**Background**

People with very little arm movement depend on a helper for every cup, book and light switch. A start-up wants to lend them a wheelchair-mounted robotic arm: a power wheelchair and its arm, delivered as one product. The first units must go into users' homes soon, and each will be watched and repaired there by a small team.

**Goals**

- Carry a 4 kg object at the arm's full reach.
- Fetch things from the floor and, with the hand level, from a shelf 1 m high.
- Take hold of objects up to 100 mm wide.
- Carry a 100 kg rider at 6 km/h.
- Lean the rider back by at least 15° while the arm stays usable.
- If power fails, the arm must not drop and the hand must keep its hold. A helper must then be able to move the arm off the rider and push the chair, without tools.
- Rider and helper each need an emergency stop to ISO 13850 that halts both arm and chair.

**Constraints**

- Two units a year.
- Parts and labour below €45,000 a unit.
- Passes a 900 mm door opening with the arm parked.
- At most 140 kg without the rider, for van lifts.
- 24 V supply, to suit the chargers that users' homes already have.
- The arm is commanded from a laptop over USB, which rides on the chair.
- Used indoors and on dry pavements; drinks will be spilled on it.
- The maker has a general engineering workshop for metal, plastics and electronics, and suppliers for castings, forgings, mouldings, extrusions, printed parts, plating and standard drives.

## Design

## What 4 kg does at the end of the arm

The upper arm is 549 mm long, the forearm 241 mm, and the wrist lies 385 mm from the middle of the grip. Side offsets of 146 and 130 mm let the links fold past each other. The farthest load from the first axis is √(790² + 276²) + 385 = 1,222 mm away, so 4 kg gives 48 N m. The links add about 59 N m, an estimate until they are weighed.

| Axis | Load + links, N m | Drive, continuous / peak |
|---|---|---|
| J1 shoulder swing | 48 + 59 = 107 | 108 / 140 |
| J2 shoulder lift | 46 + 55 = 101 | 108 / 140 |
| J3 upper arm roll | 26 + 12 = 38 | 43 / 70 |
| J4 elbow | 25 + 11 = 36 | 34 / 46 |
| J5 forearm roll | 15 + 4 = 19 | 21.6 / 36 |
| J6 wrist pitch | 15 + 4 = 19 | 19.5 / 25 |
| J7 tool roll | tilts its bearing with 8 | 6.6 |

The shoulder's 150 W gearmotors give 1.4 N m × 100 × 0.79 = 111 N m; the gear's average limit caps that at 108. J3 has the elbow's motor with a slower head, 700 rpm instead of 900, and gets 0.55 N m × 100 × 0.79 = 43 N m; at 900 rpm it would get 34, 4 short of its load. The price is speed: 42° a second instead of 54.

## Where the arm sits, and what moves it

| Choice | Taken | Alternative | Why it loses |
|---|---|---|---|
| Place | left front corner of the seat | behind the backrest | the shoulder would stand about 500 mm farther back, and lose that much reach ahead of the rider |
| Carrier | the tilting seat frame | the fixed chassis | a 20° tilt would take the rider's mouth about 250 mm from the arm |
| Joints | seven | six | a hand position would then fix the elbow, which must pass round the rider |
| Reduction | strain wave, 100:1 | planetary | 10 arc minutes of play is 3.6 mm at the grip |
| Brackets | screwed flat plates | angles milled from solid | the shoulder's block would weigh 3.7 kg, to leave about 0.5 |
| Batteries | two lead-acid, 33 kg | lithium | dearer, and not needed unless the full mass passes 140 kg |

Price decides the last two rows.

## One joint, seven times

A housed gear is screwed to one plate and the next link is bolted to its output. Its crossed roller bearing carries that link. A steel hub joins the motor shaft to the wave generator. O-ring and lip seal keep grease in and drinks out.

Each motor has a spring-applied brake on its armature. At the shoulder, 0.3 N m × 8.4 (motor head) × 100 = 252 N m, against 107. Hand levers free J1, J2 and J4, which should be enough to lift the arm away. The other motors lie inside tubes and have no lever.

The main tube is 70 × 3 mm, because J3's motor must pass its 52 mm plug. Even 101 N m along its whole 377 mm bends it by 0.0016 rad, under 2 mm at the grip. Radial screws and a dowel hold each tube end, so a tube can be changed without welding.

## Holding the arm on the seat

J1's motor is 151 mm long. It lies under the seat, where it adds no width. The mount plate takes two M8 screws at the seat rail and a third on a boss 57.5 mm lower. Stretched outward, the arm pulls on the rail's screws with about 2 kN in all and presses on the boss; each screw is drawn up to 12 kN.

## A hand that keeps its hold

Doubled parallelogram links keep two cupped paddles parallel from 0 to 120 mm. A lead screw pulls the links' 22 mm tails. Its lead angle is atan(1.27 / 17.5) = 4°, under the 11° of friction that its 27% efficiency implies, so it holds without power; a rack would need another brake. The nut's peak of 310 N gives 310/2 × 22/75 = 45 N of grip, and a slip clutch guards the screw.

## The chair under it

The seat frame turns on two pivots behind its rear beam. A 150 mm actuator, 430 mm ahead, lifts it by 20°. Rider (266 N m), arm with load (107 N m) and the arm's weight at the shoulder (78 N m) ask 451 / 0.43 = 1,050 N of its 1,500; the rest would lift a seat of 44 kg even at the shoulder.

Braked worm gearmotors turn 340 mm wheels at 125 rpm, which is 8 km/h. They ride on sprung swing arms of 10 mm S355: a hard corner is estimated at 256 MPa beside the pivot, too much for S235. Freewheel levers let the chair be pushed.

## Making two a year

No piece earns a mould or die.

| Pieces | Material | Process, and what it asks |
|---|---|---|
| Bracket plates, gripper blocks | 6061-T6 | milled; straight edges for jig-drilled threads |
| Tube flanges | 6061-T6 | turned, then drilled |
| Mount plate, gussets, shelves | 6061-T6 | laser cut; the mount plate's gear seat is then milled |
| Arm tubes | 6061-T6 | ends bored to fit the plugs |
| Chair and seat frames | S235 tube and plate | sawn, bent, notched, welded; pivot seats finished afterwards |
| Seat pan, back shell, control box | 5052-H32 | laser cut, folded where needed |
| Pins, sleeves | C45, 42CrMo4, 303, 11SMnPb30, S235 | turned |
| Bushes, pull nut | PTFE, acetal | turned, milled |
| Hood, side panel | PA12 | printed from nylon powder |
| Servo boards | FR4 | etched, soldered |

Laser-cut edges are deburred before a piece is folded, welded or fitted.

Gears, motors, wheels, casters, struts, actuator, joystick and batteries are bought.

## Cables, stops and supply

Cables run outside the arm under ties, with loops at shoulder, elbow and wrist, so one can be changed alone. The harness leaves the control box by one plug. Ten servo boards sit behind the backrest, below the laptop's rack.

One stop is beside the joystick and one on the box. Either drops the relay that feeds motors and brakes, and inhibits the chair's controller. All brakes then fall in.

## Building and repairing it

1. Weld, finish and coat the frames; fit suspension, wheels and tray.
2. Fit the tilt actuator, seat frame, backrest, control box and armrest.
3. Mount the arm from the shoulder outward; each tube gets its cable sockets before it goes on its plug.
4. Add gripper and sensors.
5. Slide in the batteries from behind, where they also come out; connect the cables, set the current limits and home the joints.

## Check against the brief

| Target | Verdict |
|---|---|
| 4 kg at full reach | **Missed.** J3 and J5 carry it continuously on the estimated link weights, but J1 has only 1% in hand, J2 7% and J6's motor 3%, too little to count on until the links are weighed. At J6, 19 N m is also more than a size 14 gear usually bears on average, so it would wear out early. J4 exceeds its rating and may do so only briefly. J7's bearing sees 8 N m from the object alone, against 6.6. J6 needs a size 17 gear, like J5, and J7 a size 14. Their extra 0.5 kg brings J1 to 107 + 0.5 × 9.81 × 1 = 112 N m, J2 to 106 before the elbow and gripper grow heavier, and J4 to 36 + 0.5 × 9.81 × 0.4 = 38, about all that its size 17 gear bears on average, and J3 likewise to 38 + 2 = 40, of its 43; J7's share, 0.37 × 9.81 × 0.16 = 0.6, takes J6 past its motor. So J1, J2 and J4 need larger gears and motors, at some cost in width, J6 a stronger motor, and J3 and J5 a new sum with the heavier gripper |
| Floor | To be tested: with the shoulder 364 mm up the reach is there, but the arm must pass the casters |
| Shelf at 1 m | Met: wrist reaches 364 + 549 + 241 = 1,154 mm |
| 100 mm objects | Met: 120 mm |
| 100 kg rider | To be tested, once fatigue at the swing arms' pivot holes is worked out |
| 6 km/h | Met by rating: 8; to be tested loaded |
| 15° tilt | Met: 20° |
| Power failure | Holding the arm: met, by brakes; J6's is the weakest, 0.06 × 5 × 100 = 30 N m against 19, while the 30 of J3 and J4 is multiplied by their motor heads, against 38 and 36. Holding the grip: met, by the screw. Pushing the chair: met, by freewheel levers. Moving the arm by hand: to be tested |
| ISO 13850 | Not met yet: both stops need a yellow ground, and the model has black. The relay and the chair's inhibit input must be shown to reach performance level c, then tested |
| 900 mm door | To be checked with the larger shoulder gears; now 767 mm over rigid parts, about 830 with the shoulder's cable loop |
| 140 kg | Not shown: 112 kg estimated, and the frame may come out some 12 kg heavier, before the larger drives, and leg rests and cushion, which aren't in the model yet. Past 140 it needs lithium batteries |
| 24 V, USB laptop | Met: two 12 V batteries in series; USB socket on the control box |
| Spilled drinks | To be tested; the box lid has skirts and foam seals, but the camera's board and the infrared rangers' plugs lie open and need covers first |
| Two a year | Met: no dedicated tooling |
| €45,000 | Not costed: parts need quotes, and labour a count of hours; plates, bought drives and lead-acid batteries serve it |

Still open:

- At a coefficient of 0.2, friction alone holds only 2 × 45 × 0.2 / 9.81 = 1.8 kg, so heavier things need a handle or must lie in the paddles' cups. For 4 kg each paddle must press with 4 × 9.81 / (2 × 0.2) = 98 N, doubled to 196 for jolts, which takes a stronger gripper drive, from the motor to the links' bushes, and more room for it in the hand. Its current limit then starts low, to spare glasses and fingers, and rises only for heavy things.
- J1 has 1% in hand at its worst pose, until it gets its larger gear and motor.
- The shoulder's cable loop has almost no spare length when J1 to J3 all turn to their ends; it must grow, or the boards must stop them sooner.
- The servo board's reset, decoupling and thermal reliefs need checking before release.

## Arm and grip too weak for 4 kg

The model that follows still has the drives and gripper that fall short. All their changes hold up its release: a worn-out wrist or a slipping grip could drop the load on the rider, and the elbow's motor can't carry it for long.

design.py (build123d, millimetres) builds the pieces and their assembly, and ends with product, the parts list, where each made piece names the folder of its shop programs. Its other words: bodies: what moves as one, the first standing still; joins: how the copies of a body hold; joints: a tree, each at 0 in the pose drawn; stops: copies that meet at the end of a range; loops: pins that close a linkage; couples: gears, screws, belts and cables; rolls: how it runs on the floor; springs: their two ends; cables: drawn only; order: each copy with the way it comes from, and how far; show: about six seconds of the product at work; along: threaded on before the wire is fixed; carries: the load of its use; yearly: how many are made in a year; spec: the ratings, loads, sizes and flows of such a product; drives: what moves each axis; tools: tool points with their payload. Part 1 of 6:

FILE: design.py
"""Seven-joint assistive arm with a two-paddle gripper, on a rear-drive power wheelchair.

x points to the chair's left, y to its rear, z up.
"""

import math
from collections import defaultdict, namedtuple
from contextlib import contextmanager
from functools import partial

from build123d import *


# ---------------------------------------------------------------- standard sizes

PITCH = {2: 0.4, 2.5: 0.45, 3: 0.5, 4: 0.7, 5: 0.8, 6: 1, 8: 1.25, 10: 1.5, 6.35: 1.27}
TAP_DRILL = {2: 1.6, 2.5: 2.05, 3: 2.5, 4: 3.3, 5: 4.2, 6: 5, 8: 6.8, 10: 8.5, 6.35: 5.1}
CLEAR = {2: 2.4, 2.5: 2.9, 3: 3.4, 4: 4.5, 5: 5.5, 6: 6.6, 8: 9, 10: 11}
CAP_HEAD = {2: 3.8, 2.5: 4.5, 3: 5.5, 4: 7, 5: 8.5, 6: 10, 8: 13, 10: 16}  # ISO 4762
CAP_KEY = {2: 1.5, 2.5: 2, 3: 2.5, 4: 3, 5: 4, 6: 5, 8: 6, 10: 8}
LOW_KEY = {3: 2, 4: 2.5, 5: 3, 6: 4}  # ISO 7380 and ISO 10642
NUT = {3: (5.5, 2.4, 4), 4: (7, 3.2, 5), 5: (8, 4.7, 6.2), 6: (10, 5.2, 7), 10: (16, 8.4, 11.4)}  # ISO 10511: across flats, hexagon, height
LEAD_IN = 0.5
RUNNING, PRESS = 0.04, 0.02  # play and interference, on the diameter
DOWEL_D, LONG_DOWEL, SHORT_DOWEL = 3, 10, 8  # ISO 2338
DOWEL_TIGHT, DOWEL_SLIP = DOWEL_D - PRESS, DOWEL_D + PRESS

# ---------------------------------------------------------------- arm

SHOULDER_AT = (375, -425, 364)  # where J1 meets J2
D2, D3, D4, D5, D7 = 146, 549, 130, 241, 179  # offsets along J2, J3, J4, J5 and J7
POSE = {1: 174, 2: 95, 3: -19.5, 4: 78, 5: 85, 6: 113, 7: 3}  # from the stretched arm
HOME = {1: 180, 2: 90, 3: 0, 4: 0, 5: 90, 6: 0, 7: 0}  # the middle of each range
SWING = {1: 170, 2: 170, 3: 170, 4: 170, 5: 170, 6: 115, 7: 200}
RATIO, ANGLE_RATIO = 100, 5

# Housed strain wave gears, CSF-2UH and CSF-2XH faces. A ring is (count, thread, circle, first angle).
Ring = namedtuple("Ring", "count m circle first")
Gear = namedtuple("Gear", "size flange thick body length spigot race boss screws screw_length bolts bolt_length home grams")
GEAR_25 = Gear(25, 107, 10, 86, 46, 67, 73, 58, Ring(8, 5, 96, 0), 18, Ring(8, 8, 42, 22.5), 20, 67.5, 1500)
GEAR_20 = Gear(20, 93, 10, 72, 38, 56, 59, 45, Ring(6, 5, 82, 0), 18, Ring(8, 6, 32, 22.5), 16, 30, 980)
GEAR_17 = Gear(17, 79, 8, 63, 37, 48, 50, 38, Ring(6, 4, 71, 0), 14, Ring(6, 5, 27, 0), 16, 90, 680)
GEAR_14 = Gear(14, 73, 7, 56, 34, 38, 43, 31, Ring(6, 4, 65, 30), 14, Ring(6, 4, 23, 0), 12, 300, 520)
GEAR_11 = Gear(11, 58, 5, 40, 23, 30, 32, 24, Ring(4, 3, 50, 45), 12, Ring(6, 3, 18, 0), 10, 270, 150)
GEAR_11_SQUARE = 43
SPIGOT_LENGTH, SPLINE_WALL, BOSS_HEIGHT, RECESS = 2.5, 3, 3, 1.5
O_RING_CORD, O_RING_GROOVE = 1.5, (2, 1.15)
WAVE_FROM, WAVE_TO = 7, 14

# Motors: diameter, length of the gearhead, of the can, of the encoder, of the brake; pilot; face screws.
Motor = namedtuple("Motor", "d head can encoder brake pilot screws")
LARGE_MOTOR = Motor(35, 54, 71, 10, 16, 16, Ring(4, 3, 26, 45))
LARGE_CAN_D = 40  # the 150 W motor of J1 and J2 is wider than its gearhead
UPPER_ARM_MOTOR = LARGE_MOTOR._replace(can=55, encoder=20)
ELBOW_MOTOR = LARGE_MOTOR._replace(head=16, can=50, encoder=10)
FOREARM_MOTOR = ELBOW_MOTOR  # the same case, with a faster head and a round encoder
SMALL_MOTOR = Motor(26, 22, 44, 12, 12, 12, Ring(3, 2.5, 19.5, 90))
PITCH_MOTOR = Motor(26, 3, 68, 10, 12, 12, Ring(4, 2.5, 32, 45))
MOTOR_FLOOR, MOTOR_SCREW, MOTOR_POCKET = 4.5, 10, 36
SHAFT_D, SHAFT_LENGTH, SHAFT_COLLAR, SHAFT_FLAT, SHAFT_NOTCH = 6, 22, 8, 2.5, 4.3
HUB_D, HUB_FROM, HUB_SPIGOT, HUB_TO, HUB_SCREW_AT, HUB_SCREW = 18, 0.5, 11, 14.5, 3.75, 4
RELEASE_YOKE, RELEASE_PLAY, RELEASE_PIN, RELEASE_HANDLE = (3, 4), 1, (3, 4), (55, 10)  # a brake's hand release: thickness and width; diameter and depth; reach and knob
SWITCH_BOX, SWITCH_SCREW_AT, SWITCH_LEAD_HOLE = (7, 16, 9), 4, 3
GROMMET = (2.1, 5, 1.5)  # lines the hole of a switch's lead: its bore, and its head's diameter and height
HOME_NOTCH = (54, 24, 38, 189)  # makes the shoulder base a half-turn flag for J1: radius, width, from and to
ANGLE_BOX_HALF, ANGLE_BOX_SHAFT = 14, 3

THICK, THIN = 10, 8  # plates at the shoulder, and beyond it
MOUNT_FACE = -95  # along J1, from J2
ROLL_PLATE_FOOT = 25
J2_FACE = D2 - ROLL_PLATE_FOOT - THICK + RECESS - GEAR_25.length
J3_FACE, J4_FACE, J5_FACE, J6_FACE = 99, 43, 12, -44  # each gear's mounting face, along its axis
J7_FACE = D7 - GEAR_11.length
ELBOW_HEIGHT, CARRIER_GAP, WRIST_GAP = 65, 22, 46

# A bracket is a base plate, an upright dowelled and screwed on its end, and two gussets.
Gusset = namedtuple("Gusset", "name leg edge holes dowels")
LARGE_GUSSET = Gusset("Large gusset", 44, THICK / 2, (18, 31), (38,))  # a dowel in each leg makes it a tie that can't slip
SMALL_GUSSET = Gusset("Small gusset", 36, THIN / 2, (15, 27), ())
GUSSET_T, GUSSET_SCREW = 4, 10
Bracket = namedtuple("Bracket", "radius t base upright lip row m dowel gusset")
SHOULDER = Bracket(GEAR_25.flange / 2, THICK, J2_FACE - THICK, 53.5, 3, (-36, -15, 15, 36), 5, 25.5, LARGE_GUSSET)
ROLL = Bracket(43, THICK, ROLL_PLATE_FOOT, J3_FACE - GEAR_20.length + RECESS, 0, (-28, -16, 16, 28), 5, 22, LARGE_GUSSET)
ELBOW = Bracket(GEAR_17.flange / 2, THIN, J4_FACE - THIN, ELBOW_HEIGHT, 0, (-25, 0, 25), 4, 12.5, SMALL_GUSSET)
FOREARM = Bracket(32, THIN, GEAR_17.length - J5_FACE - RECESS, D4 - J4_FACE - GEAR_17.length + RECESS, 0, (-19, 19), 4, 7, SMALL_GUSSET)
WRIST = Bracket(27, THIN, WRIST_GAP, GEAR_14.length - J6_FACE - RECESS + THIN, 0, (-14, 0, 14), 4, 7, SMALL_GUSSET)
END_GRIP = {4: 6, 5: 10}  # thread that a bracket's screw engages; the M5 are drawn up to 8 kN
SUNK_HEAD = (9.5, 5.5)  # counterbore for M5
CARRIER_RADIUS, CARRIER_SCREWS, CARRIER_DOWEL = GEAR_14.flange / 2 + 1, (-14, 14), 6
CARRIER_WEB, CARRIER_WEB_T, WEB_SIDE_SCREWS, WEB_FOOT_SCREWS = (46, 40, 4), 6, (10, 28), (-7, 7)  # along the plate, along the upright, toe

# Sockets on the tubes: panel thread and its pitch, flange, and the thickness of the pigtail.
Port = namedtuple("Port", "name m pitch flange pigtail")
SIGNAL_PORT = Port("Tube socket", 12, 1, 15, 3)  # M12 of IEC 61076-2-101, 1.5 A a contact
POWER_PORT = Port("Power socket", 18, 0.75, 22, 1.3)  # M16 of IEC 61076-2-106, 3 A a contact; its single wires lie side by side between socket and motor
PORT_PLAY, PORT_FLANGE_T, PORT_LENGTH = 0.5, 3, 14

# Tubes: outside, wall, length; plug length and bore; radial screws, how far in they sit, first angle; the kind of socket, and each one's place (along, angle).
Tube = namedtuple("Tube", "d wall length plug bore screws inset first port ports")
MAIN_TUBE = Tube(70, 3, D3 - ELBOW_HEIGHT - J3_FACE - THIN, 30, 52, 8, 23, 22.5, POWER_PORT, ((142, 230),))
FOREARM_TUBE = Tube(55, 2.5, D5 - CARRIER_GAP - J5_FACE - 2 * THIN, 18, 38, 6, 12, 30, POWER_PORT, ((44, 0), (100, 0)))
WRIST_TUBE = Tube(45, 2.5, J7_FACE - WRIST_GAP - 2 * THIN, 12, 28.5, 6, 7, 30, SIGNAL_PORT, ((20, 270),))
RADIAL_M, RADIAL_SCREW = 4, 8
TUBE_BORED, PLUG_PLAY, TUBE_DOWEL_AT = 0.5, 0.05, 180  # each end is bored out by this much for its plug
# Cable ties: the tube's diameter, where along it, and the angle and radius of the bundle that they hold.
Ties = namedtuple("Ties", "d heights angle bundle")
MAIN_TIES, FOREARM_TIES, WRIST_TIES = Ties(MAIN_TUBE.d, (116, 123, 266, 326), 190, 10), Ties(FOREARM_TUBE.d, (116,), 90, 8), Ties(WRIST_TUBE.d, (58,), 70, 8)
TIE_WIDTH, TIE_T = 4.8, 1.3

MOUNT_RADIUS, MOUNT_EARS, MOUNT_BAND = 56, (-75, 135), 15
MOUNT_BOLTS = (-470, -310)
SADDLE = (12, 28, 24)
MOUNT_SLEEVE, MOUNT_BOSS, MOUNT_TOE = (8, 16), (25, 25), 14  # the sleeve's thread and diameter

# ---------------------------------------------------------------- gripper (y forward from the J7 flange, z up)

ADAPTER_D, ADAPTER_LENGTH, ADAPTER_PILOT = 40, 13, (8, 2)
ADAPTER_SCREWS = Ring(4, 3, 32, 45)
FLAG_RADIUS, FLAG_T = 29, 3  # for the home switch of J7
PALM_HALF, PALM_T, WALL_HALF, WALL_AT, WALL_T = 26, 8, 14, 86, 7
INSIDE, SIDE_T = 22, 4  # half the room between the side plates
PALM_SCREWS, WALL_SCREWS = (-21, -9, 9, 21), (-9, 9)
SIDE_CORNERS = ((55, 47), (55, 59), (38, 72))
OUTER_PIVOT, INNER_PIVOT = (49, 54), (33, 64)
LINK, LINK_WIDTH, LINK_T, LINK_BOW, LINK_GAP, TAIL = 75, 8, 5, 5, 16, 22
PIN_D, PIN_END, POST_D, POST_SEAT, BUSH_D, BUSH_FLANGE = 4, 3, 8, 4.5, 6, (8, 0.9)
BUSH_TIGHT = 0.04  # on the diameter; the bore closes by as much
PADDLE_INSET, OPENING, HELD = 7, 120, 76
GLASS_D, GLASS_FOOT = 80, 70
BLOCK_BOSS, BLOCK_NOSE, BLOCK_HALF = 6, 15, 15
HINGE_BLOCK, HINGE_OFFSET, TWIST = (10, 14, 28), 2, 8
HINGE_SHANK, CROSS_PIN, CROSS_PIN_AT = (5, 8), (2, 16), 4
DRIVE_CENTRES, MODULE, PINION_TEETH, WHEEL_TEETH, TOOTH_FACE, BACKLASH = 13.5, 0.25, 36, 72, 3, 0.03
LEAD_D, LEAD_CORE, JOURNAL, CLUTCH_SEAT, LEAD_THREAD, LEAD_END = 6.35, 4.8, 3.98, (3.9, 93), (45, 81), 111  # 1/4-20 UNC
BEARING, BEARING_SEAT = (4, 11, 4), 10.99  # 694
THRUST, THRUST_SEAT = (4, 10, 4), (10.1, 1)  # F4-10M
NUT_HALF, NUT_LENGTH, NUT_Z, SLOT_FROM, HORN_FROM = 15.5, 16, (2.2, 15.5), 8.6, 10
GUIDE_D, GUIDE_TIGHT, GUIDE_SLIP, GUIDE_AT, GUIDE_LENGTH = 2.5, 2.48, 2.53, (6, 12.5), 70
GRIP_MOTOR = Motor(17, 18, 32, 10, 0, 7, Ring(2, 2, 13, 0))
GRIP_SHAFT, GRIP_FLAT, PINION_HUB, CLUTCH_HUB, CLUTCH_SCREW_AT = 3, 1.2, (8, 4.5), 8, (4.4, 14.75)
# The paddle's back and its hollow are arcs, turned about lines that lie off its face: (distance, (along, radius) x 3).
PADDLE_BACK = (30, ((16, 39), (50, 43.5), (89, 37)))
PADDLE_CUP = (22, ((20, 22), (52, 32.5), (84, 22)))
PADDLE_EDGE = ((0, 17), (16, 18.5), (50, 29), (89, 15), (96, 14), (97, 7), (101, 0))
PADDLE_TAB, PADDLE_TIP, PADDLE_SCREWS = 4, 3, (7, 8)
PAD_T, PAD_WINDOW = 1, 24.5  # the rubber on the cup's rim

SENSOR_POSTS = ((-24, 32), (24, 32), (0, 76))
POST_HEIGHT, SHELF_T, SPACER = 12, 3, (9, 10)
SHELF = (76, 8, 92)  # width, from, to
FINDER = (96, 8, 64, 99, 38)  # width, rear, end of the housing, front, height
HOOD, HOOD_FROM, HOOD_LIFT, HOOD_WALL, HOOD_R, HOOD_WINDOW = (72, 84, 48), 17, 7, 3, 10, (54, 39)
HOOD_FEET = ((-25, 50), (25, 50), (0, 28))
CAMERA_SCREWS = ((-14, 62), (14, 62))
CAMERA_PLUG, CAMERA_PLUG_AT = (14, 34), (29, 9)

# ---------------------------------------------------------------- chair

RAIL_X, RAIL_Z, RAIL, RAIL_REAR = 250, 443, (30, 2), 135
RECEIVER_Y, RECEIVER, RECEIVER_Z = -570, (28, 2), (348, 475)
LATCH, LATCH_Z, LATCH_PIN_AT = ((-26, -20, 0), (-10, 40, 16)), 353, (-18, 31)  # the leg rest's latch block, from the receiver's axis
LATCH_PIN = ((0, -24), (2.5, -24), (3, -23.5), (3, 0), (4.5, 0), (4.5, 8), (7, 10), (7, 13), (0, 13))
SEAT_BEAM, SEAT_BEAM_Y = (30, 2), (-345, -20)
PAN, PAN_SCREWS = (259, -532, 40, 3), (-495, -260, -80)  # half width, front, rear, thickness
PAN_BAR, PAN_BARS_Y = (25, 2), (-410, -215, -20)
FRAME_X, SIDE_TUBE, SIDE_Z, SIDE_REAR, SIDE_KNEE, SIDE_DROP, SIDE_BEND = 212, (40, 2.5), 376, 165, -240, 24, 160
BARREL_Y, BARREL, BARREL_Z = -483, (45, 2), (222, 322)  # bored for the caster's cartridge
DOWN_TUBE = (35, 3)
CROSS_TUBE, FRONT_CROSS_Z, REAR_CROSS_Y = (30, 2), 235, 135
STRUT, STRUT_X, STRUT_CAP = (25, 2), (142, 100), (34, 3)  # at its foot and its top
FRAME_GUSSET_T, FRAME_GUSSET_FOOT = 4, 226
ARM_T, LUG_T, PIVOT_Z = 10, 6, 185
PIVOT_BUSH, PIVOT_FLANGE, PIVOT_FLOAT = (25, 28, 15), (35, 1.5), 0.7  # flanged plain bush ISO 3547, and the swing arm's end play
PIVOT_BOSS_D, PIVOT_HEAD, PIVOT_SCREWS = 40, (56, 8), Ring(4, 6, 40, 45)  # the boss on the frame, and the flange of the pin
PIVOT_WASHER, PIVOT_RETAINER = (11, 34, 3), (10, 20)  # on the pin's end
EYE_D, EYE_LENGTH, EYE_PLAY = 16, 33, 0.5  # the clamped sleeve that each eye turns on
SHIM = (10.5, 22, 1)  # at each end of a sleeve that stands between lugs
STUB_COLLAR = (30, 7)  # the foot of a sleeve that stands out from a swing arm
ANTI_TIP_AT, ANTI_TIP_D = (260, 75), 75
AXLE_Y, TYRE_R, TYRE_WIDTH, RIM_R, WHEEL_X, AXLE_D = 45, 170, 76, 110, 300, 17
AXLE_KEY = (6, 2.8)  # width, and height over the axle
GEARMOTOR_SCREWS, GEARMOTOR_RISE = Ring(4, 6, 90, 45), 6
FREEWHEEL_AT, FREEWHEEL_BAR, FREEWHEEL_PIN, FREEWHEEL_THROW = (0, -62, 31), (12, 110, 6), (6, 20), 40  # the lever on each gearmotor
SHOCK_LOW, SHOCK_HIGH, SHOCK_STROKE = (-96, 243), (-301, 307), 13
CASTER_R, CASTER_TRAIL = 80, 65
TRAY_HALF, TRAY_FLOOR, TRAY_T, TRAY_LIP, TRAY_RELIEF, TRAY_ABOVE, TRAY_BOLTS = 170, 105, 3, 30, 4, 12, (-90, 90)
HANGER_WIDTH, HANGER_BOLTS, REAR_STOP_Z = 16, (-152, 152), 210
BATTERY, BATTERY_Y = (138, 229, 208), 7  # group 22NF
BATTERY_POST, STRAP, BATTERY_STOP = (16, 8), (25, 1.5), (15, 320)
FUSE_BLOCK = (46, 20)  # reach and height
TILT_Y, TILT_BAR, TILT_BLOCK, TILT_BUSH, SEAT_LUG = 20, 35, 32, (EYE_D, 18, 15), (14, 25)  # the seat's pivot; a lug's radius and reach
ACTUATOR_X, ACTUATOR_D, ACTUATOR_STROKE, ACTUATOR_SEAM = 15, 58, 150, 45
TRUNNION_HALF, TRUNNION_PLAY, TRUNNION_SCREW = 30, 1, (10, 8, 8, 13)  # shoulder screw: diameter, length, thread, its length
POWER_MODULE, POWER_MODULE_AT, POWER_MODULE_EARS, SIGNAL_AT = (150, 100, 45), (-50, -230), 166, (105, -230)

CANE, CANE_FOOT, CANE_LEAN, CANE_LENGTH, CANE_TURN, CANE_BEND, CANE_TAIL = (25, 3), (-7, 468), 22, 628, 80, 55, 165
CANE_PLATE, CANE_PLATE_T, CANE_BOLTS = ((-66, 429), (-66, 505), (8, 578), (45, 570), (45, 429)), 4, (-52, 31)
CANE_SLEEVE, CANE_SLEEVE_PROUD = (8, 16), 2  # the sleeve's thread and diameter, and how far it stands out of the rail
CANE_BOLT_AT, CANE_PLATE_SPARE, GRIP_D, GRIP_WRAP = 100, (-42, 492), 34, 76
CANE_TIES = Ties(CANE[0], (232,), 0, 12)  # holds the arm's harness on the left cane
HARNESS_CLIP, HARNESS_CLIP_TAB = (24, 15, 2), (22, 7)  # bore, width and band; from its screw to its ring's middle, and to its tab's end
HARNESS_SAG, HARNESS_D = ((279, -21, 608), (278, -142, 512)), 20  # where ties gather the harness between the cane and the clip, and how tightly
BACK_FOOT, BACK_LEAN, BACK_HEIGHT, BACK_T, BACK_R = (71, 622), 15.5, 445, 2, 3
BACK_HALF = 158
BACK_WINGS = ((22, 58, 0, 34), (35, 46, 45, 60))  # bend, width, cut from the foot and from the top at its outer edge
BACK_TRIM, BACK_SLIT = (10, 1.2), (2.5, 72, 362)  # width and wall; width, from and to
BACK_HOLES = ((-20, 205), (20, 205), (-20, 297), (20, 297))
BACK_TUBE, BACK_SPACERS, BACK_BOLT_X, SPACER_D = (20, 2), (4, 20), 144, 14  # the upper spacers are the rack's posts
BOX_BOLTS = ((0, 28), (-130, 98), (130, 98))
HOOK_TAPES = ((-90, 47), (90, 47))
RACK, RACK_X, RACK_FROM, RACK_TO, RACK_LENGTH, RACK_BOLTS = (20, 2), BACK_BOLT_X, 290, 472, 280, (419, 436)
RACK_T, RACK_LIP, RACK_OPEN, RACK_STRAP_AT, RACK_GUSSET = 2, 16, 150, 200, (85, 60, 3)

REST_X, REST_POSTS_Y, REST_SLEEVE = -286, (-200, 92), (25, 2)
FRONT_SLEEVE_Z, REAR_SLEEVE_Z, REST_BOLTS_Z = (490, 673), (431, 721), (512, 632)
REST_STEM, REST_STEM_FOOT = (20, 2), 615
REST_TUBE, REST_TUBE_Z, REST_TUBE_Y, PAD_SCREWS = (22, 2), 750, (-218, 122), (-140, -15)
LOOP, LOOP_Z, LOOP_Y, LOOP_BEND = (30, 2), 600, -412, 60
SOCKET, SOCKET_FLOOR, SOCKET_BOLTS, SOCKET_PLAY = (42, 66, 46), 6, 25, 0.7
SOCKET_SADDLE, SOCKET_SLEEVE, SOCKET_LEVER_AT = 5, (6, 12), 32  # the sleeve's thread and diameter
PANEL_Z, PANEL_T, PANEL_RIM = (498, 644), 4, 14
STICK_BAR, STICK_BAR_Z, STICK_BAR_END, STICK_SCREWS = (20, 2), 719, -440, (-425, -395)
STOP_BOX, STOP_AT, STOP_PLATE_T, STOP_SCREWS = (44, 34), (68, -410), 3, 14  # the rider's stop, inboard of the joystick
CLIP_FLOOR = 7
FEELER, FEELER_FROM, FEELER_BOLTS = (12, 16, 222), {-1: -454, 1: -502}, (-545, -520)
RANGER_EARS, RANGER_BACK = 37, 33
PLUG_HEAD, PLUG_STEM, PLUG_RIBS, PLUG_GRIP = 2, 10, (3, 7), 0.06  # tube plugs

# Controller box, on the back of the shell: x across, y up the shell, z away from it.
BOX, BOX_FROM, BOX_T, BOX_R, BOX_LIP = (440, 224, 82), 14, 1.5, 1.5, 16
LID_CLEAR, LID_SEAL = 0.3, (8, 2)
LID_SCREWS = (-90, 90)
BOARD, BOARD_HOLES, BOARD_LIFT = (75, 50, 1.6), (40, 42), 8
CONVERTER_HEIGHT, SOCKET_SCREWS = 18, 25  # DE-15
BOARD_SOCKET, BOARD_BUS = (30.5, -8), ((-32, -11.5), (-32, 11.5))
BOARD_RAIL, BOARD_MOTOR, BOARD_SENSOR = (31, 16), (21, 12.7), (19.8, -7)
BOX_COLUMNS, BOX_ROWS = (-115, 10, 145), (-81, -27, 27, 81)
MODULE_HEIGHT, MODULE_EAR = 26, 6
BOX_MODULES = {"Fuse block": ((-52, 0), 38, 140), "Rail relay": ((78, 40), 34, 46), "Control fuses": ((78, -45), 34, 60)}  # middle, width, between its screws
BOX_PORT = (52, 26, -64)  # length, width, middle
ENTRY, ENTRY_WINDOW, ENTRY_SCREWS = (84, 40, 10), (44, 15), 34
ARM_PORT, ARM_PORT_AT, ARM_PORT_SCREWS = (86, 35), (45, 50), (103, 32)  # cut-out for a size 16B bulkhead housing, EN 175301-801
ARM_SOCKET, ARM_PLUG_HEIGHT, ARM_GLAND = (94, 43, 29), 45, (36, 20, 54)  # the gland's diameter, length and height
LID_FITTINGS = {"Stop button": (-20, 60, 22.3), "Timer": (-150, 60, 22.3), "Fuse holder": (-150, -60, 12.5), "USB socket": (150, 60, 22.3)}
FUSE_PITCH = 30


# ================================================================ shared features

X, Y, Z = Vector(1, 0, 0), Vector(0, 1, 0), Vector(0, 0, 1)
STAND, HANG = (Align.CENTER, Align.CENTER, Align.MIN), (Align.CENTER, Align.CENTER, Align.MAX)
SIDES = (-1, 1)


def sin(angle):
    return math.sin(math.radians(angle))


def cos(angle):
    return math.cos(math.radians(angle))


def tan(angle):
    return math.tan(math.radians(angle))


def spot(at, z=Z, y=None):
    """A place at a point, with its z axis, and its y axis if that matters."""
    return (Plane(at, z_dir=z) if y is None else Plane(at, x_dir=Vector(y).cross(Vector(z)), z_dir=z)).location


def around(ring, z=0, way=Z):
    """The places of a ring of screws."""
    turns = [ring.first + 360 * i / ring.count for i in range(ring.count)]
    return [spot((ring.circle / 2 * cos(a), ring.circle / 2 * sin(a), z), way) for a in turns]


def radial(radius, z, *angles):
    return [spot((radius * cos(a), radius * sin(a), z), (cos(a), sin(a), 0)) for a in angles]


def drilled(spots, d, depth):
    """Holes that go into a face, against each place's z."""
    with Locations(*spots):
        Cylinder(d / 2, depth, align=HANG, mode=Mode.SUBTRACT)


def through(spots, d, length):
    """Holes that reach both ways from each place."""
    with Locations(*spots):
        Cylinder(d / 2, length, mode=Mode.SUBTRACT)


def tapped(spots, m, grip):
    """Blind threads for screws that engage by grip, with room for the tap's lead."""
    thread = round(grip + 1.7 * PITCH[m], 1)
    drilled(spots, m, thread)
    drilled(spots, TAP_DRILL[m], round(thread + 1.7 * PITCH[m], 1))


def reamed(spots, d, depth):
    """Blind seats for pins, with room under their ends."""
    drilled(spots, d, depth + 1)


def countersunk(spots, m, depth):
    with Locations(*spots):
        CounterSinkHole(CLEAR[m] / 2, 1.12 * m, depth, counter_sink_angle=90)


def seat(place, d, depth, lead=LEAD_IN):
    """A pilot bore with its lead-in."""
    with Locations(place):
        Cylinder(d / 2, depth, align=HANG, mode=Mode.SUBTRACT)
        Cone(d / 2, d / 2 + lead, lead, align=HANG, mode=Mode.SUBTRACT)


def turned(*outline, mode=Mode.ADD):
    """A body of revolution about z, from its (radius, z) corners."""
    with BuildSketch(Plane.XZ) as section:
        with BuildLine():
            Polyline(*outline, close=True)
        make_face()
    revolve(section.sketch, Axis.Z, mode=mode)


def rod(place, d, length):
    with Locations(place):
        Cylinder(d / 2, length, align=STAND)


def block(low, high, radius=0, along=Axis.Z, mode=Mode.ADD):
    """A box between two corners, with the edges along one axis rounded."""
    with BuildPart(mode=Mode.PRIVATE) as box:
        with Locations(low):
            Box(*(Vector(high) - Vector(low)), align=Align.MIN)
        if radius:
            fillet(box.edges().filter_by(along), radius)
    add(box.part, mode=mode)


def plate(corners, t, radius=0, plane=Plane.XY):
    """A flat piece from its corners."""
    with BuildSketch(plane) as outline:
        with BuildLine():
            Polyline(*corners, close=True)
        make_face()
        if radius:
            fillet(outline.vertices(), radius)
    extrude(outline.sketch, t, dir=plane.z_dir)


def belted(*circles):
    """The face inside a belt that runs anticlockwise round circles (x, y, radius)."""
    spans = []
    for (x0, y0, r0), (x1, y1, r1) in zip(circles, circles[1:] + circles[:1]):
        out = math.degrees(math.atan2(y1 - y0, x1 - x0) - math.acos((r0 - r1) / math.hypot(x1 - x0, y1 - y0)))
        spans.append(((x0 + r0 * cos(out), y0 + r0 * sin(out)), (x1 + r1 * cos(out), y1 + r1 * sin(out))))
    with BuildSketch(mode=Mode.PRIVATE) as outline:
        with BuildLine():
            for (start, end), (onward, _) in zip(spans, spans[1:] + spans[:1]):
                Line(start, end)
                TangentArc(end, onward, tangent=Vector(end) - Vector(start))
        make_face()
    return outline.sketch


def pipe(size, start, end):
    """Round tube (outside, wall) along z."""
    with BuildSketch(Plane.XY.offset(start)) as section:
        Circle(size[0] / 2)
        Circle(size[0] / 2 - size[1], mode=Mode.SUBTRACT)
    extrude(section.sketch, end - start)


def box_tube(size, start, end):
    """Square tube (outside, wall) along z."""
    with BuildSketch(Plane.XY.offset(start)) as section:
        RectangleRounded(size[0], size[0], size[1] + 0.5)
        RectangleRounded(size[0] - 2 * size[1], size[0] - 2 * size[1], 0.5, mode=Mode.SUBTRACT)
    extrude(section.sketch, end - start)


def bent_pipe(size, first, angle, radius, second):
    """Tube that starts along z and bends once toward y; first and second are measured to the corner."""
    with BuildLine(Plane.YZ) as path:
        FilletPolyline((0, 0), (0, first), (second * sin(angle), first + second * cos(angle)), radius=radius)
    with BuildSketch() as section:
        Circle(size[0] / 2)
        Circle(size[0] / 2 - size[1], mode=Mode.SUBTRACT)
    sweep(section.sketch, path.wire())


def crosswise(size, way, m, *heights):
    """Clearance holes through both walls of a tube along z."""
    through([spot((0, 0, z), way) for z in heights], CLEAR[m], size[0] + 2)


def coped(*copes):
    """Fish-mouths: each is (a point on the other tube's axis, that axis, its diameter)."""
    for at, way, d in copes:
        through([spot(at, way)], d, 3 * d)


def flange(hinge, t, radius, angle, corners):
    """Bends sheet up about the y axis of a plane, whose origin is the middle of the bend's underside edge.

    corners outline the flange, x from the end of the bend; the first and last lie on that end. Gives the flange's plane.
    """
    with BuildSketch(Plane(hinge.origin, x_dir=hinge.y_dir, z_dir=hinge.x_dir)) as edge:
        with Locations((corners[0][1], 0)):
            Rectangle(corners[-1][1] - corners[0][1], t, align=Align.MIN)
    axis = Axis(hinge.origin + hinge.z_dir * (t + radius), -hinge.y_dir)
    revolve(edge.sketch, axis, angle)
    onward = Plane(hinge.location * Pos(0, 0, t + radius) * Rot(0, -angle, 0) * Pos(0, 0, -t - radius))
    plate(corners, t, plane=onward)
    return onward


def strip(length, half):
    return (0, -half), (length, -half), (length, half), (0, half)


def keyed(af, z, depth):
    """A hexagon socket."""
    with BuildSketch(Plane.XY.offset(z)) as socket:
        RegularPolygon(af / 2, 6, major_radius=False)
    extrude(socket.sketch, -depth, mode=Mode.SUBTRACT)


def hexagon(af, z, height):
    with BuildSketch(Plane.XY.offset(z)) as outline:
        RegularPolygon(af / 2, 6, major_radius=False)
    extrude(outline.sketch, height)


# ================================================================ standard parts


def shank(m, length):
    return (0, -length), (0.4 * m, -length), (m / 2, 0.1 * m - length)


def make_cap_screw(m, length):
    r = CAP_HEAD[m] / 2
    with BuildPart() as screw:
        turned(*shank(m, length), (m / 2, 0), (r, 0), (r, 0.9 * m), (r - 0.09 * m, m), (0, m))
        keyed(CAP_KEY[m], m, 0.55 * m)
    return screw.part


def make_button_screw(m, length):
    r, h = 0.95 * m, 0.55 * m
    with BuildPart() as screw:
        turned(*shank(m, length), (m / 2, 0), (r, 0), (r, 0.15 * h), (0.75 * r, 0.65 * h), (0.42 * r, h), (0, h))
        keyed(LOW_KEY[m], h, 0.6 * h)
    return screw.part


def make_sunk_screw(m, length):
    with BuildPart() as screw:
        turned(*shank(m, length), (m / 2, -0.62 * m), (1.12 * m, 0), (0, 0))
        keyed(LOW_KEY[m], 0, 0.44 * m)
    return screw.part


def make_set_screw(m, length):
    with BuildPart() as screw:
        turned(*shank(m, length), (m / 2, 0), (0, 0))
        keyed(m / 2, 0, m / 2)
    return screw.part


def make_dowel(d, length):
    lead = 0.1 * d
    with BuildPart() as pin:
        turned((0, 0), (d / 2 - lead, 0), (d / 2, lead), (d / 2, length - lead), (d / 2 - lead, length), (0, length))
    return pin.part


def make_lock_nut(m):
    flats, body, height = NUT[m]
    with BuildPart() as nut:
        hexagon(flats, 0, body)
        turned((0, body), (0.47 * flats, body), (0.4 * flats, height), (0, height))
        Hole(m / 2)
    return nut.part


def make_washer(bore, d, t):
    with BuildPart() as washer:
        Cylinder(d / 2, t, align=STAND)
        Hole(bore / 2)
    return washer.part


CLINCH = {3: (4.2, 6.3, 1.5), 5: (6.4, 8.7, 2)}  # shank, body, height


def make_clinch_nut(m):
    neck, body, height = CLINCH[m]
    with BuildPart() as nut:
        turned((m / 2, -0.9), (neck / 2, -0.9), (neck / 2, 0), (body / 2, 0), (body / 2, height), (m / 2, height))
    return nut.part


def make_o_ring(gear):
    """At its free cord; the groove squeezes it by 23%."""
    with BuildPart() as ring:
        Torus((o_ring_bore(gear) + O_RING_CORD) / 2, O_RING_CORD / 2)
    return ring.part


def make_bearing_ring(bore, d):
    return make_washer(bore, d, BEARING[2])


def make_tube_socket(port):
    """Goes through a tube's wall from inside, on its motor's pigtail; z = 0 is the face of its flange."""
    r, mouth = port.m / 2, 0.75 * port.m
    with BuildPart() as socket:
        turned((0, -PORT_FLANGE_T), (port.flange / 2, -PORT_FLANGE_T), (port.flange / 2, 0), (r, 0), (r, PORT_LENGTH), (0, PORT_LENGTH))
        drilled([Pos(0, 0, PORT_LENGTH)], mouth, 5)
        block((mouth / 2 - 0.8, -0.6, PORT_LENGTH - 5), (mouth / 2 + 0.5, 0.6, PORT_LENGTH))
    return socket.part


def make_cable_tie(ties):
    """Round a tube and the bundle beside it."""
    r, bundle = ties.d / 2, ties.bundle
    out = r + bundle - 1
    with BuildPart() as tie:
        extrude(belted((0, 0, r + TIE_T), (out, 0, bundle + TIE_T)), TIE_WIDTH / 2, both=True)
        block((out + bundle, -3.5, -3.4), (out + bundle + 6, 3.5, 3.4))
        extrude(belted((0, 0, r), (out, 0, bundle)), TIE_WIDTH, both=True, mode=Mode.SUBTRACT)
    return tie.part


def make_harness_tie():
    """Round the bundle alone."""
    r = HARNESS_D / 2
    with BuildPart() as tie:
        Cylinder(r + TIE_T, TIE_WIDTH)
        block((r, -3.5, -3.4), (r + 6, 3.5, 3.4))
        Hole(r)
    return tie.part


CLIP_RING = Vector(HARNESS_CLIP_TAB[0], 0, HARNESS_CLIP[0] / 2 + HARNESS_CLIP[2])


def make_harness_clip():
    """A cushioned P-clip of DIN 3016; z = 0 is the underside of its tab, and the harness runs along y."""
    (bore, width, t), (reach, end) = HARNESS_CLIP, HARNESS_CLIP_TAB
    with BuildPart() as clip:
        rod(spot(CLIP_RING - Y * width / 2, Y), bore + 2 * t, width)
        block((-end, -width / 2, 0), (reach - t, width / 2, t))
        through([spot(CLIP_RING, Y)], bore, 2 * width)
        drilled([Pos(0, 0, t)], CLEAR[5], t)
    return clip.part


# ================================================================ joint drives: z runs from the gear's mounting face to its output


def o_ring_bore(gear):
    return gear.spigot + 2


def output_grip(gear):
    """Thread that the output bolts engage."""
    return gear.bolt_length - {25: THICK - RECESS, 20: THICK - RECESS, 11: 5}.get(gear.size, THIN - RECESS)


def cup_floor(gear):
    return max(gear.length - output_grip(gear) - 4, HUB_TO + 1)


def switch_place(gear):
    """The home switch stands on the gear's flange; at the square size 11 gear, beside it."""
    if gear is GEAR_11:
        return Rot(0, 0, gear.home) * Pos((GEAR_11_SQUARE + SWITCH_BOX[0]) / 2 + 0.3, 0, 0)
    return Rot(0, 0, gear.home) * Pos((gear.body + SWITCH_BOX[0]) / 2 + 0.6, 0, gear.thick)


def make_lead_grommet():
    """z = 0 is under its head; its tail passes both flanges at J5."""
    (bore, head, height), length = GROMMET, THIN + GEAR_17.thick - LEAD_IN
    with BuildPart() as grommet:
        turned(*sleeve(bore, SWITCH_LEAD_HOLE, length))
        pipe((head, (head - bore) / 2), -height, 0)
    return grommet.part


def switch_lead(gear, z=0):
    """Under the switch's eye. At J5 the lead leaves there, through both flanges, where the elbow's bracket can't reach it."""
    return switch_place(gear) * Pos(0, -SWITCH_SCREW_AT, z)


def make_gear_housing(gear):
    """Circular spline and the outer ring of the crossed roller bearing."""
    bore, race, top, floor = gear.spigot / 2 - SPLINE_WALL, gear.race / 2, gear.length - BOSS_HEIGHT, cup_floor(gear)
    spigot, groove, middle = (gear.spigot - RUNNING) / 2, o_ring_bore(gear) / 2 - 0.25, (floor + top) / 2
    with BuildPart() as housing:
        turned((bore, -SPIGOT_LENGTH), (spigot - 0.4, -SPIGOT_LENGTH), (spigot, 0.4 - SPIGOT_LENGTH), (spigot, 0),
               (groove, 0), (groove, O_RING_GROOVE[1]), (groove + O_RING_GROOVE[0], O_RING_GROOVE[1]), (groove + O_RING_GROOVE[0], 0),
               (gear.flange / 2 - 0.5, 0), (gear.flange / 2, 0.5), (gear.flange / 2, gear.thick - 0.3), (gear.flange / 2 - 0.3, gear.thick),
               (gear.body / 2, gear.thick), (gear.body / 2, top - 0.6), (gear.body / 2 - 0.6, top),
               (race, top), (race, middle + 1.5), (race + 1.5, middle), (race, middle - 1.5), (race, floor - 0.1), (bore, floor - 0.1))
        drilled(around(gear.screws, gear.thick), CLEAR[gear.screws.m], gear.thick)
        if gear is GEAR_11:
            Box(GEAR_11_SQUARE, GEAR_11_SQUARE, 3 * gear.length, mode=Mode.INTERSECT)
        else:
            drilled([switch_place(gear) * Pos(0, SWITCH_SCREW_AT, 0)], 3, gear.thick - 2)
        if gear is GEAR_17:
            drilled([switch_lead(gear)], SWITCH_LEAD_HOLE, gear.thick)
    return housing.part


def make_gear_output(gear):
    """Flexspline, the bearing's inner ring and the output flange."""
    cup, race, top, floor = gear.spigot / 2 - SPLINE_WALL - 0.1, gear.race / 2 - 0.04, gear.length - BOSS_HEIGHT, cup_floor(gear)
    boss, middle = (gear.boss - RUNNING) / 2, (floor + top) / 2
    with BuildPart() as output:
        turned((0, floor), (cup - 0.6, floor), (cup - 0.6, WAVE_FROM - 1), (cup, WAVE_FROM - 1), (cup, floor), (race, floor),
               (race, middle - 1.5), (race + 1.5, middle), (race, middle + 1.5), (race, top),
               (boss, top), (boss, gear.length - 0.3), (boss - 0.3, gear.length), (0, gear.length))
        drilled(around(gear.bolts, gear.length), gear.bolts.m, gear.length - floor - 0.8)
    return output.part


def make_wave_generator(gear):
    """The cam with its thin ball bearing."""
    r = gear.spigot / 2 - SPLINE_WALL - 0.75
    with BuildPart() as wave:
        turned((HUB_SPIGOT / 2, WAVE_FROM), (r, WAVE_FROM), (r, WAVE_TO), (r - 1, WAVE_TO), (r - 1, WAVE_TO - 1),
               (0.78 * r - 1, WAVE_TO - 1), (0.78 * r - 1, WAVE_TO), (HUB_SPIGOT / 2, WAVE_TO))
    return wave.part


HUB_OUTLINE = ((SHAFT_D / 2, HUB_FROM + 0.3), (SHAFT_D / 2 + 0.3, HUB_FROM), (HUB_D / 2, HUB_FROM), (HUB_D / 2, WAVE_FROM),
               ((HUB_SPIGOT + PRESS) / 2, WAVE_FROM), ((HUB_SPIGOT + PRESS) / 2, HUB_TO - LEAD_IN), (HUB_SPIGOT / 2 - LEAD_IN, HUB_TO), (SHAFT_D / 2, HUB_TO))


def make_input_hub():
    with BuildPart() as hub:
        turned(*HUB_OUTLINE)
        drilled(radial(HUB_D / 2, HUB_SCREW_AT, 0), HUB_SCREW, HUB_D / 2)
    return hub.part


def motor_nose(motor, shaft, floor=MOTOR_FLOOR):
    """The pilot, the shaft's bore and the face threads of a gearhead whose face is z = 0."""
    rod(Pos(), motor.pilot - RUNNING, floor / 2)
    drilled([Pos(0, 0, floor / 2)], shaft + 0.02, floor / 2 + 12)
    drilled(around(motor.screws), motor.screws.m, 8)


def make_gearhead(m):
    with BuildPart() as head:
        turned((0, 0), (m.d / 2, 0), (m.d / 2, 0.5 - m.head), (m.d / 2 - 0.5, -m.head), (0, -m.head))
        motor_nose(m, SHAFT_D)
    return head.part


def make_brake(m, start, release=False):
    """Springs apply it, and its coil lifts it. It lies behind the gearhead, or on the motor's back."""
    with BuildPart() as brake:
        rod(spot((0, 0, -start), -Z), m.d, m.brake)
        chamfer(brake.edges().filter_by(GeomType.CIRCLE), 0.5)
        if release:
            drilled(radial(m.d / 2, -start - m.brake / 2, 0, 180), RELEASE_PIN[0] + RUNNING, RELEASE_PIN[1] + 0.05)
    return brake.part


YOKE_R = LARGE_MOTOR.d / 2 + RELEASE_PLAY
# Pushed either way, the yoke lifts the brake, and then meets its case.
RELEASE_SWING = round(math.degrees(math.acos(LARGE_MOTOR.d / 2 / math.hypot(YOKE_R, RELEASE_YOKE[1] / 2)) - math.atan2(RELEASE_YOKE[1] / 2, YOKE_R)), 1)


def make_brake_lever():
    """The hand release: a yoke on two pins along x, with its handle toward y."""
    (t, width), (pin, depth), (reach, knob) = RELEASE_YOKE, RELEASE_PIN, RELEASE_HANDLE
    with BuildPart() as lever:
        pipe((2 * (YOKE_R + t), t), -width / 2, width / 2)
        split(bisect_by=Plane((0, -pin, 0), z_dir=Y))
        for side in SIDES:
            rod(spot((side * (YOKE_R + t / 2), 0, 0), X * -side), pin, t / 2 + RELEASE_PLAY + depth)
        rod(spot((0, YOKE_R + t / 2, 0), Y), pin, reach - YOKE_R - t / 2)
        with Locations((0, reach, 0)):
            Sphere(knob / 2)
    return lever.part


def make_motor_can(m, d):
    """With the encoder and its socket on the back."""
    with BuildPart() as can:
        rod(spot((0, 0, -m.head - m.brake), -Z), d, m.can)
        with BuildSketch(Plane.XY.offset(-m.head - m.brake - m.can)):
            add(belted((0, 0, d / 2 + 1), (10, 19, 3), (-10, 19, 3)))
        extrude(amount=-m.encoder)
        fillet(can.faces().sort_by(Axis.Z)[0].edges(), 2)
    return can.part


def encoder_end(m):
    return m.head + m.can + m.encoder


def make_slim_motor(m):
    """Gearhead, can and encoder, none wider than the head: it lies in a tube."""
    r = m.d / 2
    with BuildPart() as case:
        turned((0, 0), (r, 0), (r, -m.head), (r - 0.5, -m.head), (r - 0.5, -m.head - m.can), (r - 1.5, -m.head - m.can), (r - 1.5, -encoder_end(m)), (0, -encoder_end(m)))
        motor_nose(m, SHAFT_D)
    return case.part


def make_motor_shaft():
    """The hub stops on its collar, and the hub's set screw stands in its notch."""
    r, pilot, collar, notch = (SHAFT_D - 0.02) / 2, MOTOR_FLOOR / 2 + 0.3, THIN + HUB_FROM, THIN + HUB_SCREW_AT
    with BuildPart() as shaft:
        turned((0, -11.95), (r, -11.95), (r, pilot), (SHAFT_COLLAR / 2, pilot), (SHAFT_COLLAR / 2, collar), (r, collar),
               (r, SHAFT_LENGTH - 0.3), (r - 0.3, SHAFT_LENGTH), (0, SHAFT_LENGTH))
        block((SHAFT_FLAT, -SHAFT_D, notch - SHAFT_NOTCH / 2), (SHAFT_D, SHAFT_D, notch + SHAFT_NOTCH / 2), mode=Mode.SUBTRACT)
    return shaft.part


def make_flatted_shaft(d, length, flat, flat_from):
    """A motor's shaft, from inside its front bearing; the flat is toward x."""
    r = (d - 0.02) / 2
    with BuildPart() as shaft:
        turned((0, -11.95), (r, -11.95), (r, length - 0.3), (r - 0.3, length), (0, length))
        block((flat, -d, flat_from), (d, d, length), mode=Mode.SUBTRACT)
    return shaft.part


make_pitch_motor_shaft = partial(make_flatted_shaft, ANGLE_BOX_SHAFT, THIN + 8.5, GRIP_FLAT - 0.02, THIN)
make_gripper_motor_shaft = partial(make_flatted_shaft, GRIP_SHAFT, 15, GRIP_FLAT, 10)

def make_pitch_motor():
    m, r = PITCH_MOTOR, PITCH_MOTOR.d / 2
    with BuildPart() as case:
        block((-ANGLE_BOX_HALF, -ANGLE_BOX_HALF, -m.head), (ANGLE_BOX_HALF, ANGLE_BOX_HALF, 0), 3)
        turned((0, 0), (r, 0), (r, -m.head - m.can), (r - 1.5, -m.head - m.can), (r - 1.5, -encoder_end(m)), (0, -encoder_end(m)))
        rod(Pos(), m.pilot - RUNNING, 2)
        drilled([Pos(0, 0, 2)], ANGLE_BOX_SHAFT + 0.02, 14)
        drilled(around(m.screws), CLEAR[m.screws.m], m.head)
    return case.part


ANGLE_INPUT = spot((0, -CARRIER_GAP, J6_FACE + THIN), Y, Z)  # on the angle box, whose output face is z = 0


def make_angle_box():
    half, axis = ANGLE_BOX_HALF, J6_FACE + THIN
    with BuildPart() as case:
        block((-half, -CARRIER_GAP, axis - half - 1), (half, half, 0), 3, Axis.Y)
        chamfer(case.faces().sort_by(Axis.Y)[-1].edges(), 1.5)
        motor_nose(SMALL_MOTOR, SHAFT_D)
        drilled([Pos()], SHAFT_D + 0.02, -axis)
        drilled([Pos(0, 0, axis + 9)], 24, 15)
        drilled([ANGLE_INPUT * Rot(180, 0, 0)], SHAFT_D + 0.02, CARRIER_GAP)
        drilled([ANGLE_INPUT * s for s in around(PITCH_MOTOR.screws, 0, -Z)], PITCH_MOTOR.screws.m, 7)
    return case.part


def make_angle_box_output():
    """The shaft with its crown wheel."""
    with BuildPart() as shaft:
        add(make_motor_shaft())
        rod(spot((0, 0, 0), -Z), SHAFT_D - 0.02, -J6_FACE - THIN - 6)
        rod(spot((0, 0, J6_FACE + THIN + 8.95), -Z), 23, 4)
    return shaft.part


def make_angle_box_input():
    """The pinion on a hollow shaft, with a flat in its bore."""
    with BuildPart() as shaft:
        turned((0, 9), (ANGLE_BOX_SHAFT / 2, 9), (ANGLE_BOX_SHAFT / 2, 0.5), (SHAFT_D / 2 - 0.01, 0.5), (SHAFT_D / 2 - 0.01, 11.2), (4.7, 11.2), (3.5, 16), (0, 16))
        block((GRIP_FLAT, -1, 0.5), (ANGLE_BOX_SHAFT / 2 + 0.3, 1, 9))
    return shaft.part


def make_home_switch():
    """A reflective switch that sees an edge of the next link's plate pass. At J1 and J7 that plate is a half-turn flag, which tells on which side home lies."""
    width, length, height = SWITCH_BOX
    with BuildPart() as switch:
        block((-width / 2, -length / 2, 0), (width / 2, length / 2, height), 1.5)
        rod(Pos(0, -SWITCH_SCREW_AT, height), 4, 1)
        drilled([Pos(0, SWITCH_SCREW_AT, height)], CLEAR[3], height)
    return switch.part


# ================================================================ brackets: a plate's gear face is z = 0, its foot toward -y


def leg(radius, foot, t):
    """A plate with a round head and a square foot."""
    with BuildSketch() as outline:
        with BuildLine():
            Polyline((-radius, 0), (-radius, -foot), (radius, -foot), (radius, 0))
            ThreePointArc((radius, 0), (0, radius), (-radius, 0))
        make_face()
    extrude(outline.sketch, -t)


def gusset_holes(bracket, corner):
    def in_edges(heights):
        return [spot((side * bracket.radius, corner + h, -bracket.t / 2), X * side) for side in SIDES for h in heights]

    tapped(in_edges(bracket.gusset.holes), 4, GUSSET_SCREW - GUSSET_T)
    if bracket.gusset.dowels:
        reamed(in_edges(bracket.gusset.dowels), DOWEL_TIGHT, SHORT_DOWEL - GUSSET_T)


def base_plate(bracket):
    leg(bracket.radius, bracket.base, bracket.t)
    tapped([spot((x, -bracket.base, -bracket.t / 2), -Y) for x in bracket.row], bracket.m, END_GRIP[bracket.m])
    reamed([spot((side * bracket.dowel, -bracket.base, -bracket.t / 2), -Y) for side in SIDES], DOWEL_TIGHT, LONG_DOWEL / 2)
    gusset_holes(bracket, -bracket.base - bracket.t)


def foot_row(bracket, row, z, way):
    return [spot((x, bracket.lip + bracket.t / 2 - bracket.upright, z), way) for x in row]


def foot_screws(bracket, z=0, way=Z):
    return foot_row(bracket, bracket.row, z, way)


def foot_dowels(bracket, z=0, way=Z):
    return foot_row(bracket, (-bracket.dowel, bracket.dowel), z, way)


def upright_plate(bracket):
    leg(bracket.radius, bracket.upright, bracket.t)
    drilled(foot_screws(bracket), CLEAR[bracket.m], bracket.t)
    drilled(foot_dowels(bracket), DOWEL_SLIP, bracket.t)
    gusset_holes(bracket, bracket.lip - bracket.upright)


def gear_seat(gear, motor, t):
    """The gear's pilot and threads; the motor's pilot and screw holes in the floor, which lies as deep in a thick plate as in a thin one."""
    seat(Pos(), gear.spigot, THIN - MOTOR_FLOOR)
    drilled(around(gear.screws), gear.screws.m, t)
    drilled([Pos()], motor.pilot, t)
    drilled(around(motor.screws), CLEAR[motor.screws.m], t)
    if t > THIN:
        drilled([spot((0, 0, -t), -Z)], MOTOR_POCKET, t - THIN)


def output_seat(gear, t):
    seat(Pos(), gear.boss, RECESS, 0.3)
    drilled(around(gear.bolts), CLEAR[gear.bolts.m], t)


def tube_seat(tube):
    return tube.d - 2 * tube.wall + TUBE_BORED


def plug_radius(tube):
    return (tube_seat(tube) - PLUG_PLAY) / 2


def screw_angles(tube):
    return [tube.first + 360 * i / tube.screws for i in range(tube.screws)]


def plug(tube, z=0, way=1, dowel=TUBE_DOWEL_AT):
    """The ring that a tube slides over, with its radial threads and the seat of the dowel that clocks it."""
    r, end = plug_radius(tube), z + way * tube.plug
    turned((tube.bore / 2, z), (r, z), (r, end - way * 0.8), (r - 0.8, end), (tube.bore / 2, end))
    drilled(radial(r, z + way * tube.inset, *screw_angles(tube)), RADIAL_M, r - tube.bore / 2 + 1)
    drilled(radial(r, z + way * tube.inset, dowel), DOWEL_TIGHT, r - tube.bore / 2 + 1)


BEAM_Z = RAIL_Z - RAIL[0] / 2 - SEAT_BEAM[0] / 2
BOSS_Z = BEAM_Z - SEAT_BEAM[0] / 2 - MOUNT_BOSS[0] / 2
# The mount bears on the seat rail twice, and on a boss under the front seat beam, which takes the moment of the arm stretched sideways.
MOUNT_POINTS = [*((y, RAIL_Z) for y in MOUNT_BOLTS), (SEAT_BEAM_Y[0], BOSS_Z)]


def make_mount_plate():
    """x runs to the chair's rear."""
    rail = RAIL_Z - SHOULDER_AT[2]
    front, rear = MOUNT_EARS
    toe = (SEAT_BEAM_Y[0] - SHOULDER_AT[1], BOSS_Z - SHOULDER_AT[2], MOUNT_TOE)
    with BuildPart() as mount:
        extrude(belted((0, 0, MOUNT_RADIUS), toe, (rear - MOUNT_BAND, rail, MOUNT_BAND), (front + MOUNT_BAND, rail, MOUNT_BAND)), -THICK, dir=Z)
        gear_seat(GEAR_25, LARGE_MOTOR, THICK)
        drilled([Pos(y - SHOULDER_AT[1], z - SHOULDER_AT[2], 0) for y, z in MOUNT_POINTS], CLEAR[8], THICK)
    return mount.part


SADDLE_CROWN = SHOULDER_AT[0] + MOUNT_FACE - THICK - RAIL_X  # from the rail's axis to the mount plate


def make_mount_saddle():
    """Lies between the seat rail, whose axis is z, and the mount plate."""
    depth, height, length = SADDLE
    with BuildPart() as saddle:
        block((SADDLE_CROWN - depth, -height / 2, 0), (SADDLE_CROWN, height / 2, length))
        through([Pos()], RAIL[0], 3 * length)
        drilled([spot((SADDLE_CROWN, 0, length / 2), X)], CLEAR[8], depth)
    return saddle.part


def make_mount_boss():
    with BuildPart() as boss:
        Box(MOUNT_BOSS[0], MOUNT_BOSS[0], MOUNT_BOSS[1], align=STAND)
        Hole(4)
    return boss.part


def make_shoulder_base():
    radius, width, start, end = HOME_NOTCH
    with BuildPart() as base:
        base_plate(SHOULDER)
        output_seat(GEAR_25, THICK)
        with BuildSketch() as notch:
            with BuildLine(mode=Mode.PRIVATE) as middle:
                CenterArc((0, 0), radius, start, end - start)
            SlotArc(middle.wire(), width)
        extrude(notch.sketch, THICK, dir=-Z, mode=Mode.SUBTRACT)
    return base.part


def make_shoulder_upright():
    with BuildPart() as upright:
        upright_plate(SHOULDER)
        gear_seat(GEAR_25, LARGE_MOTOR, THICK)
        drilled(foot_screws(SHOULDER), *SUNK_HEAD)
    return upright.part


def make_roll_base():
    with BuildPart() as base:
        base_plate(ROLL)
        output_seat(GEAR_20, THICK)
    return base.part


def make_roll_upright():
    with BuildPart() as upright:
        upright_plate(ROLL)
        output_seat(GEAR_25, THICK)
    return upright.part


def make_elbow_base():
    with BuildPart() as base:
        base_plate(ELBOW)
        plug(MAIN_TUBE)
    return base.part


def make_elbow_upright():
    with BuildPart() as upright:
        upright_plate(ELBOW)
        gear_seat(GEAR_17, LARGE_MOTOR, THIN)
    return upright.part


def make_forearm_base():
    with BuildPart() as base:
        base_plate(FOREARM)
        output_seat(GEAR_17, THIN)
    return base.part


def make_forearm_upright():
    with BuildPart() as upright:
        upright_plate(FOREARM)
        output_seat(GEAR_17, THIN)
    return upright.part


CARRIER_FOOT, CARRIER_HALF = -J6_FACE - THIN, FOREARM_TUBE.d / 2


def make_carrier_upright():
    """Closes the forearm, and lines the J6 motor up with the angle box."""
    with BuildPart() as upright:
        leg(CARRIER_HALF, CARRIER_FOOT, THIN)
        plug(FOREARM_TUBE, dowel=180 - TUBE_DOWEL_AT)
        drilled([Pos()], PITCH_MOTOR.pilot, THIN)
        drilled(around(PITCH_MOTOR.screws), CLEAR[PITCH_MOTOR.screws.m], THIN)
        tapped([spot((x, -CARRIER_FOOT, -THIN / 2), -Y) for x in CARRIER_SCREWS], 4, END_GRIP[4])
        reamed([spot((side * CARRIER_DOWEL, -CARRIER_FOOT, -THIN / 2), -Y) for side in SIDES], DOWEL_TIGHT, LONG_DOWEL / 2)
        tapped([spot((side * CARRIER_HALF, h - CARRIER_FOOT, -THIN / 2), X * side) for side in SIDES for h in WEB_SIDE_SCREWS], 4, END_GRIP[4])
    return upright.part


def carrier_row(row, z=0):
    return [Pos(x, -CARRIER_GAP - THIN / 2, z) for x in row]


def web_foot_screws():
    return [Pos(side * (CARRIER_HALF + CARRIER_WEB_T / 2), y, 0) for side in SIDES for y in WEB_FOOT_SCREWS]


def make_carrier_plate():
    with BuildPart() as carrier:
        Cylinder(CARRIER_RADIUS, THIN, align=HANG)
        gear_seat(GEAR_14, SMALL_MOTOR, THIN)
        countersunk(carrier_row(CARRIER_SCREWS), 4, THIN)
        countersunk(web_foot_screws(), 3, THIN)
        drilled(carrier_row((-CARRIER_DOWEL, CARRIER_DOWEL)), DOWEL_SLIP, THIN)
    return carrier.part


def web_side_screws(z, way=Z):
    return [spot((THIN / 2, h, z), way) for h in WEB_SIDE_SCREWS]


def make_carrier_gusset():
    """Ties the carrier plate, which lies along x, to the edge of its upright."""
    foot, height, toe = CARRIER_WEB
    with BuildPart() as web:
        plate(((0, 0), (foot, 0), (foot, toe), (THIN, height), (0, height)), CARRIER_WEB_T, 1)
        drilled(web_side_screws(CARRIER_WEB_T), CLEAR[4], CARRIER_WEB_T)
        tapped([spot((CARRIER_GAP + THIN + y, 0, CARRIER_WEB_T / 2), -Y) for y in WEB_FOOT_SCREWS], 3, 6)
    return web.part


def make_wrist_base():
    with BuildPart() as base:
        base_plate(WRIST)
        output_seat(GEAR_14, THIN)
    return base.part


def make_wrist_upright():
    with BuildPart() as upright:
        upright_plate(WRIST)
        plug(WRIST_TUBE)
    return upright.part


def tube_flange(gear, motor, tube):
    Cylinder(gear.flange / 2, THIN, align=HANG)
    plug(tube, -THIN, -1)
    gear_seat(gear, motor, THIN)


def make_upper_arm_flange():
    with BuildPart() as end:
        tube_flange(GEAR_20, UPPER_ARM_MOTOR, MAIN_TUBE)
    return end.part


def make_forearm_flange():
    with BuildPart() as end:
        tube_flange(GEAR_17, FOREARM_MOTOR, FOREARM_TUBE)
        drilled([switch_lead(GEAR_17, -GEAR_17.thick)], SWITCH_LEAD_HOLE, THIN)
    return end.part


def make_wrist_flange():
    with BuildPart() as end:
        tube_flange(GEAR_11, SMALL_MOTOR, WRIST_TUBE)
        drilled([switch_place(GEAR_11) * Pos(0, SWITCH_SCREW_AT, 0)], 3, THIN)
    return end.part


def tube_screws(tube, z):
    return radial(tube.d / 2, z, *screw_angles(tube))


def tube_ports(tube):
    return [radial(tube.d / 2, z, angle)[0] for z, angle in tube.ports]


def tube_dowel(tube, z):
    return radial(tube.d / 2, z, TUBE_DOWEL_AT)


def tube_end(tube):
    """The bored seat for a plug, from the tube's end inward."""
    r, depth = tube_seat(tube) / 2, tube.plug + 1
    return (r + 0.3, 0), (r, 0.3), (r, depth), (r - 0.5, depth + 0.5)


def make_link_tube(tube):
    mouth = ((0, 0), *tube_end(tube), (0, tube_end(tube)[-1][1]))
    with BuildPart() as link:
        pipe((tube.d, tube.wall), 0, tube.length)
        turned(*mouth, mode=Mode.SUBTRACT)
        turned(*((r, tube.length - z) for r, z in mouth), mode=Mode.SUBTRACT)
        for z in (tube.inset, tube.length - tube.inset):
            drilled(tube_screws(tube, z), CLEAR[RADIAL_M], 2 * tube.wall)
            drilled(tube_dowel(tube, z), DOWEL_SLIP, 2 * tube.wall)
        drilled(tube_ports(tube), tube.port.m + PORT_PLAY, 2 * tube.wall)
    return link.part
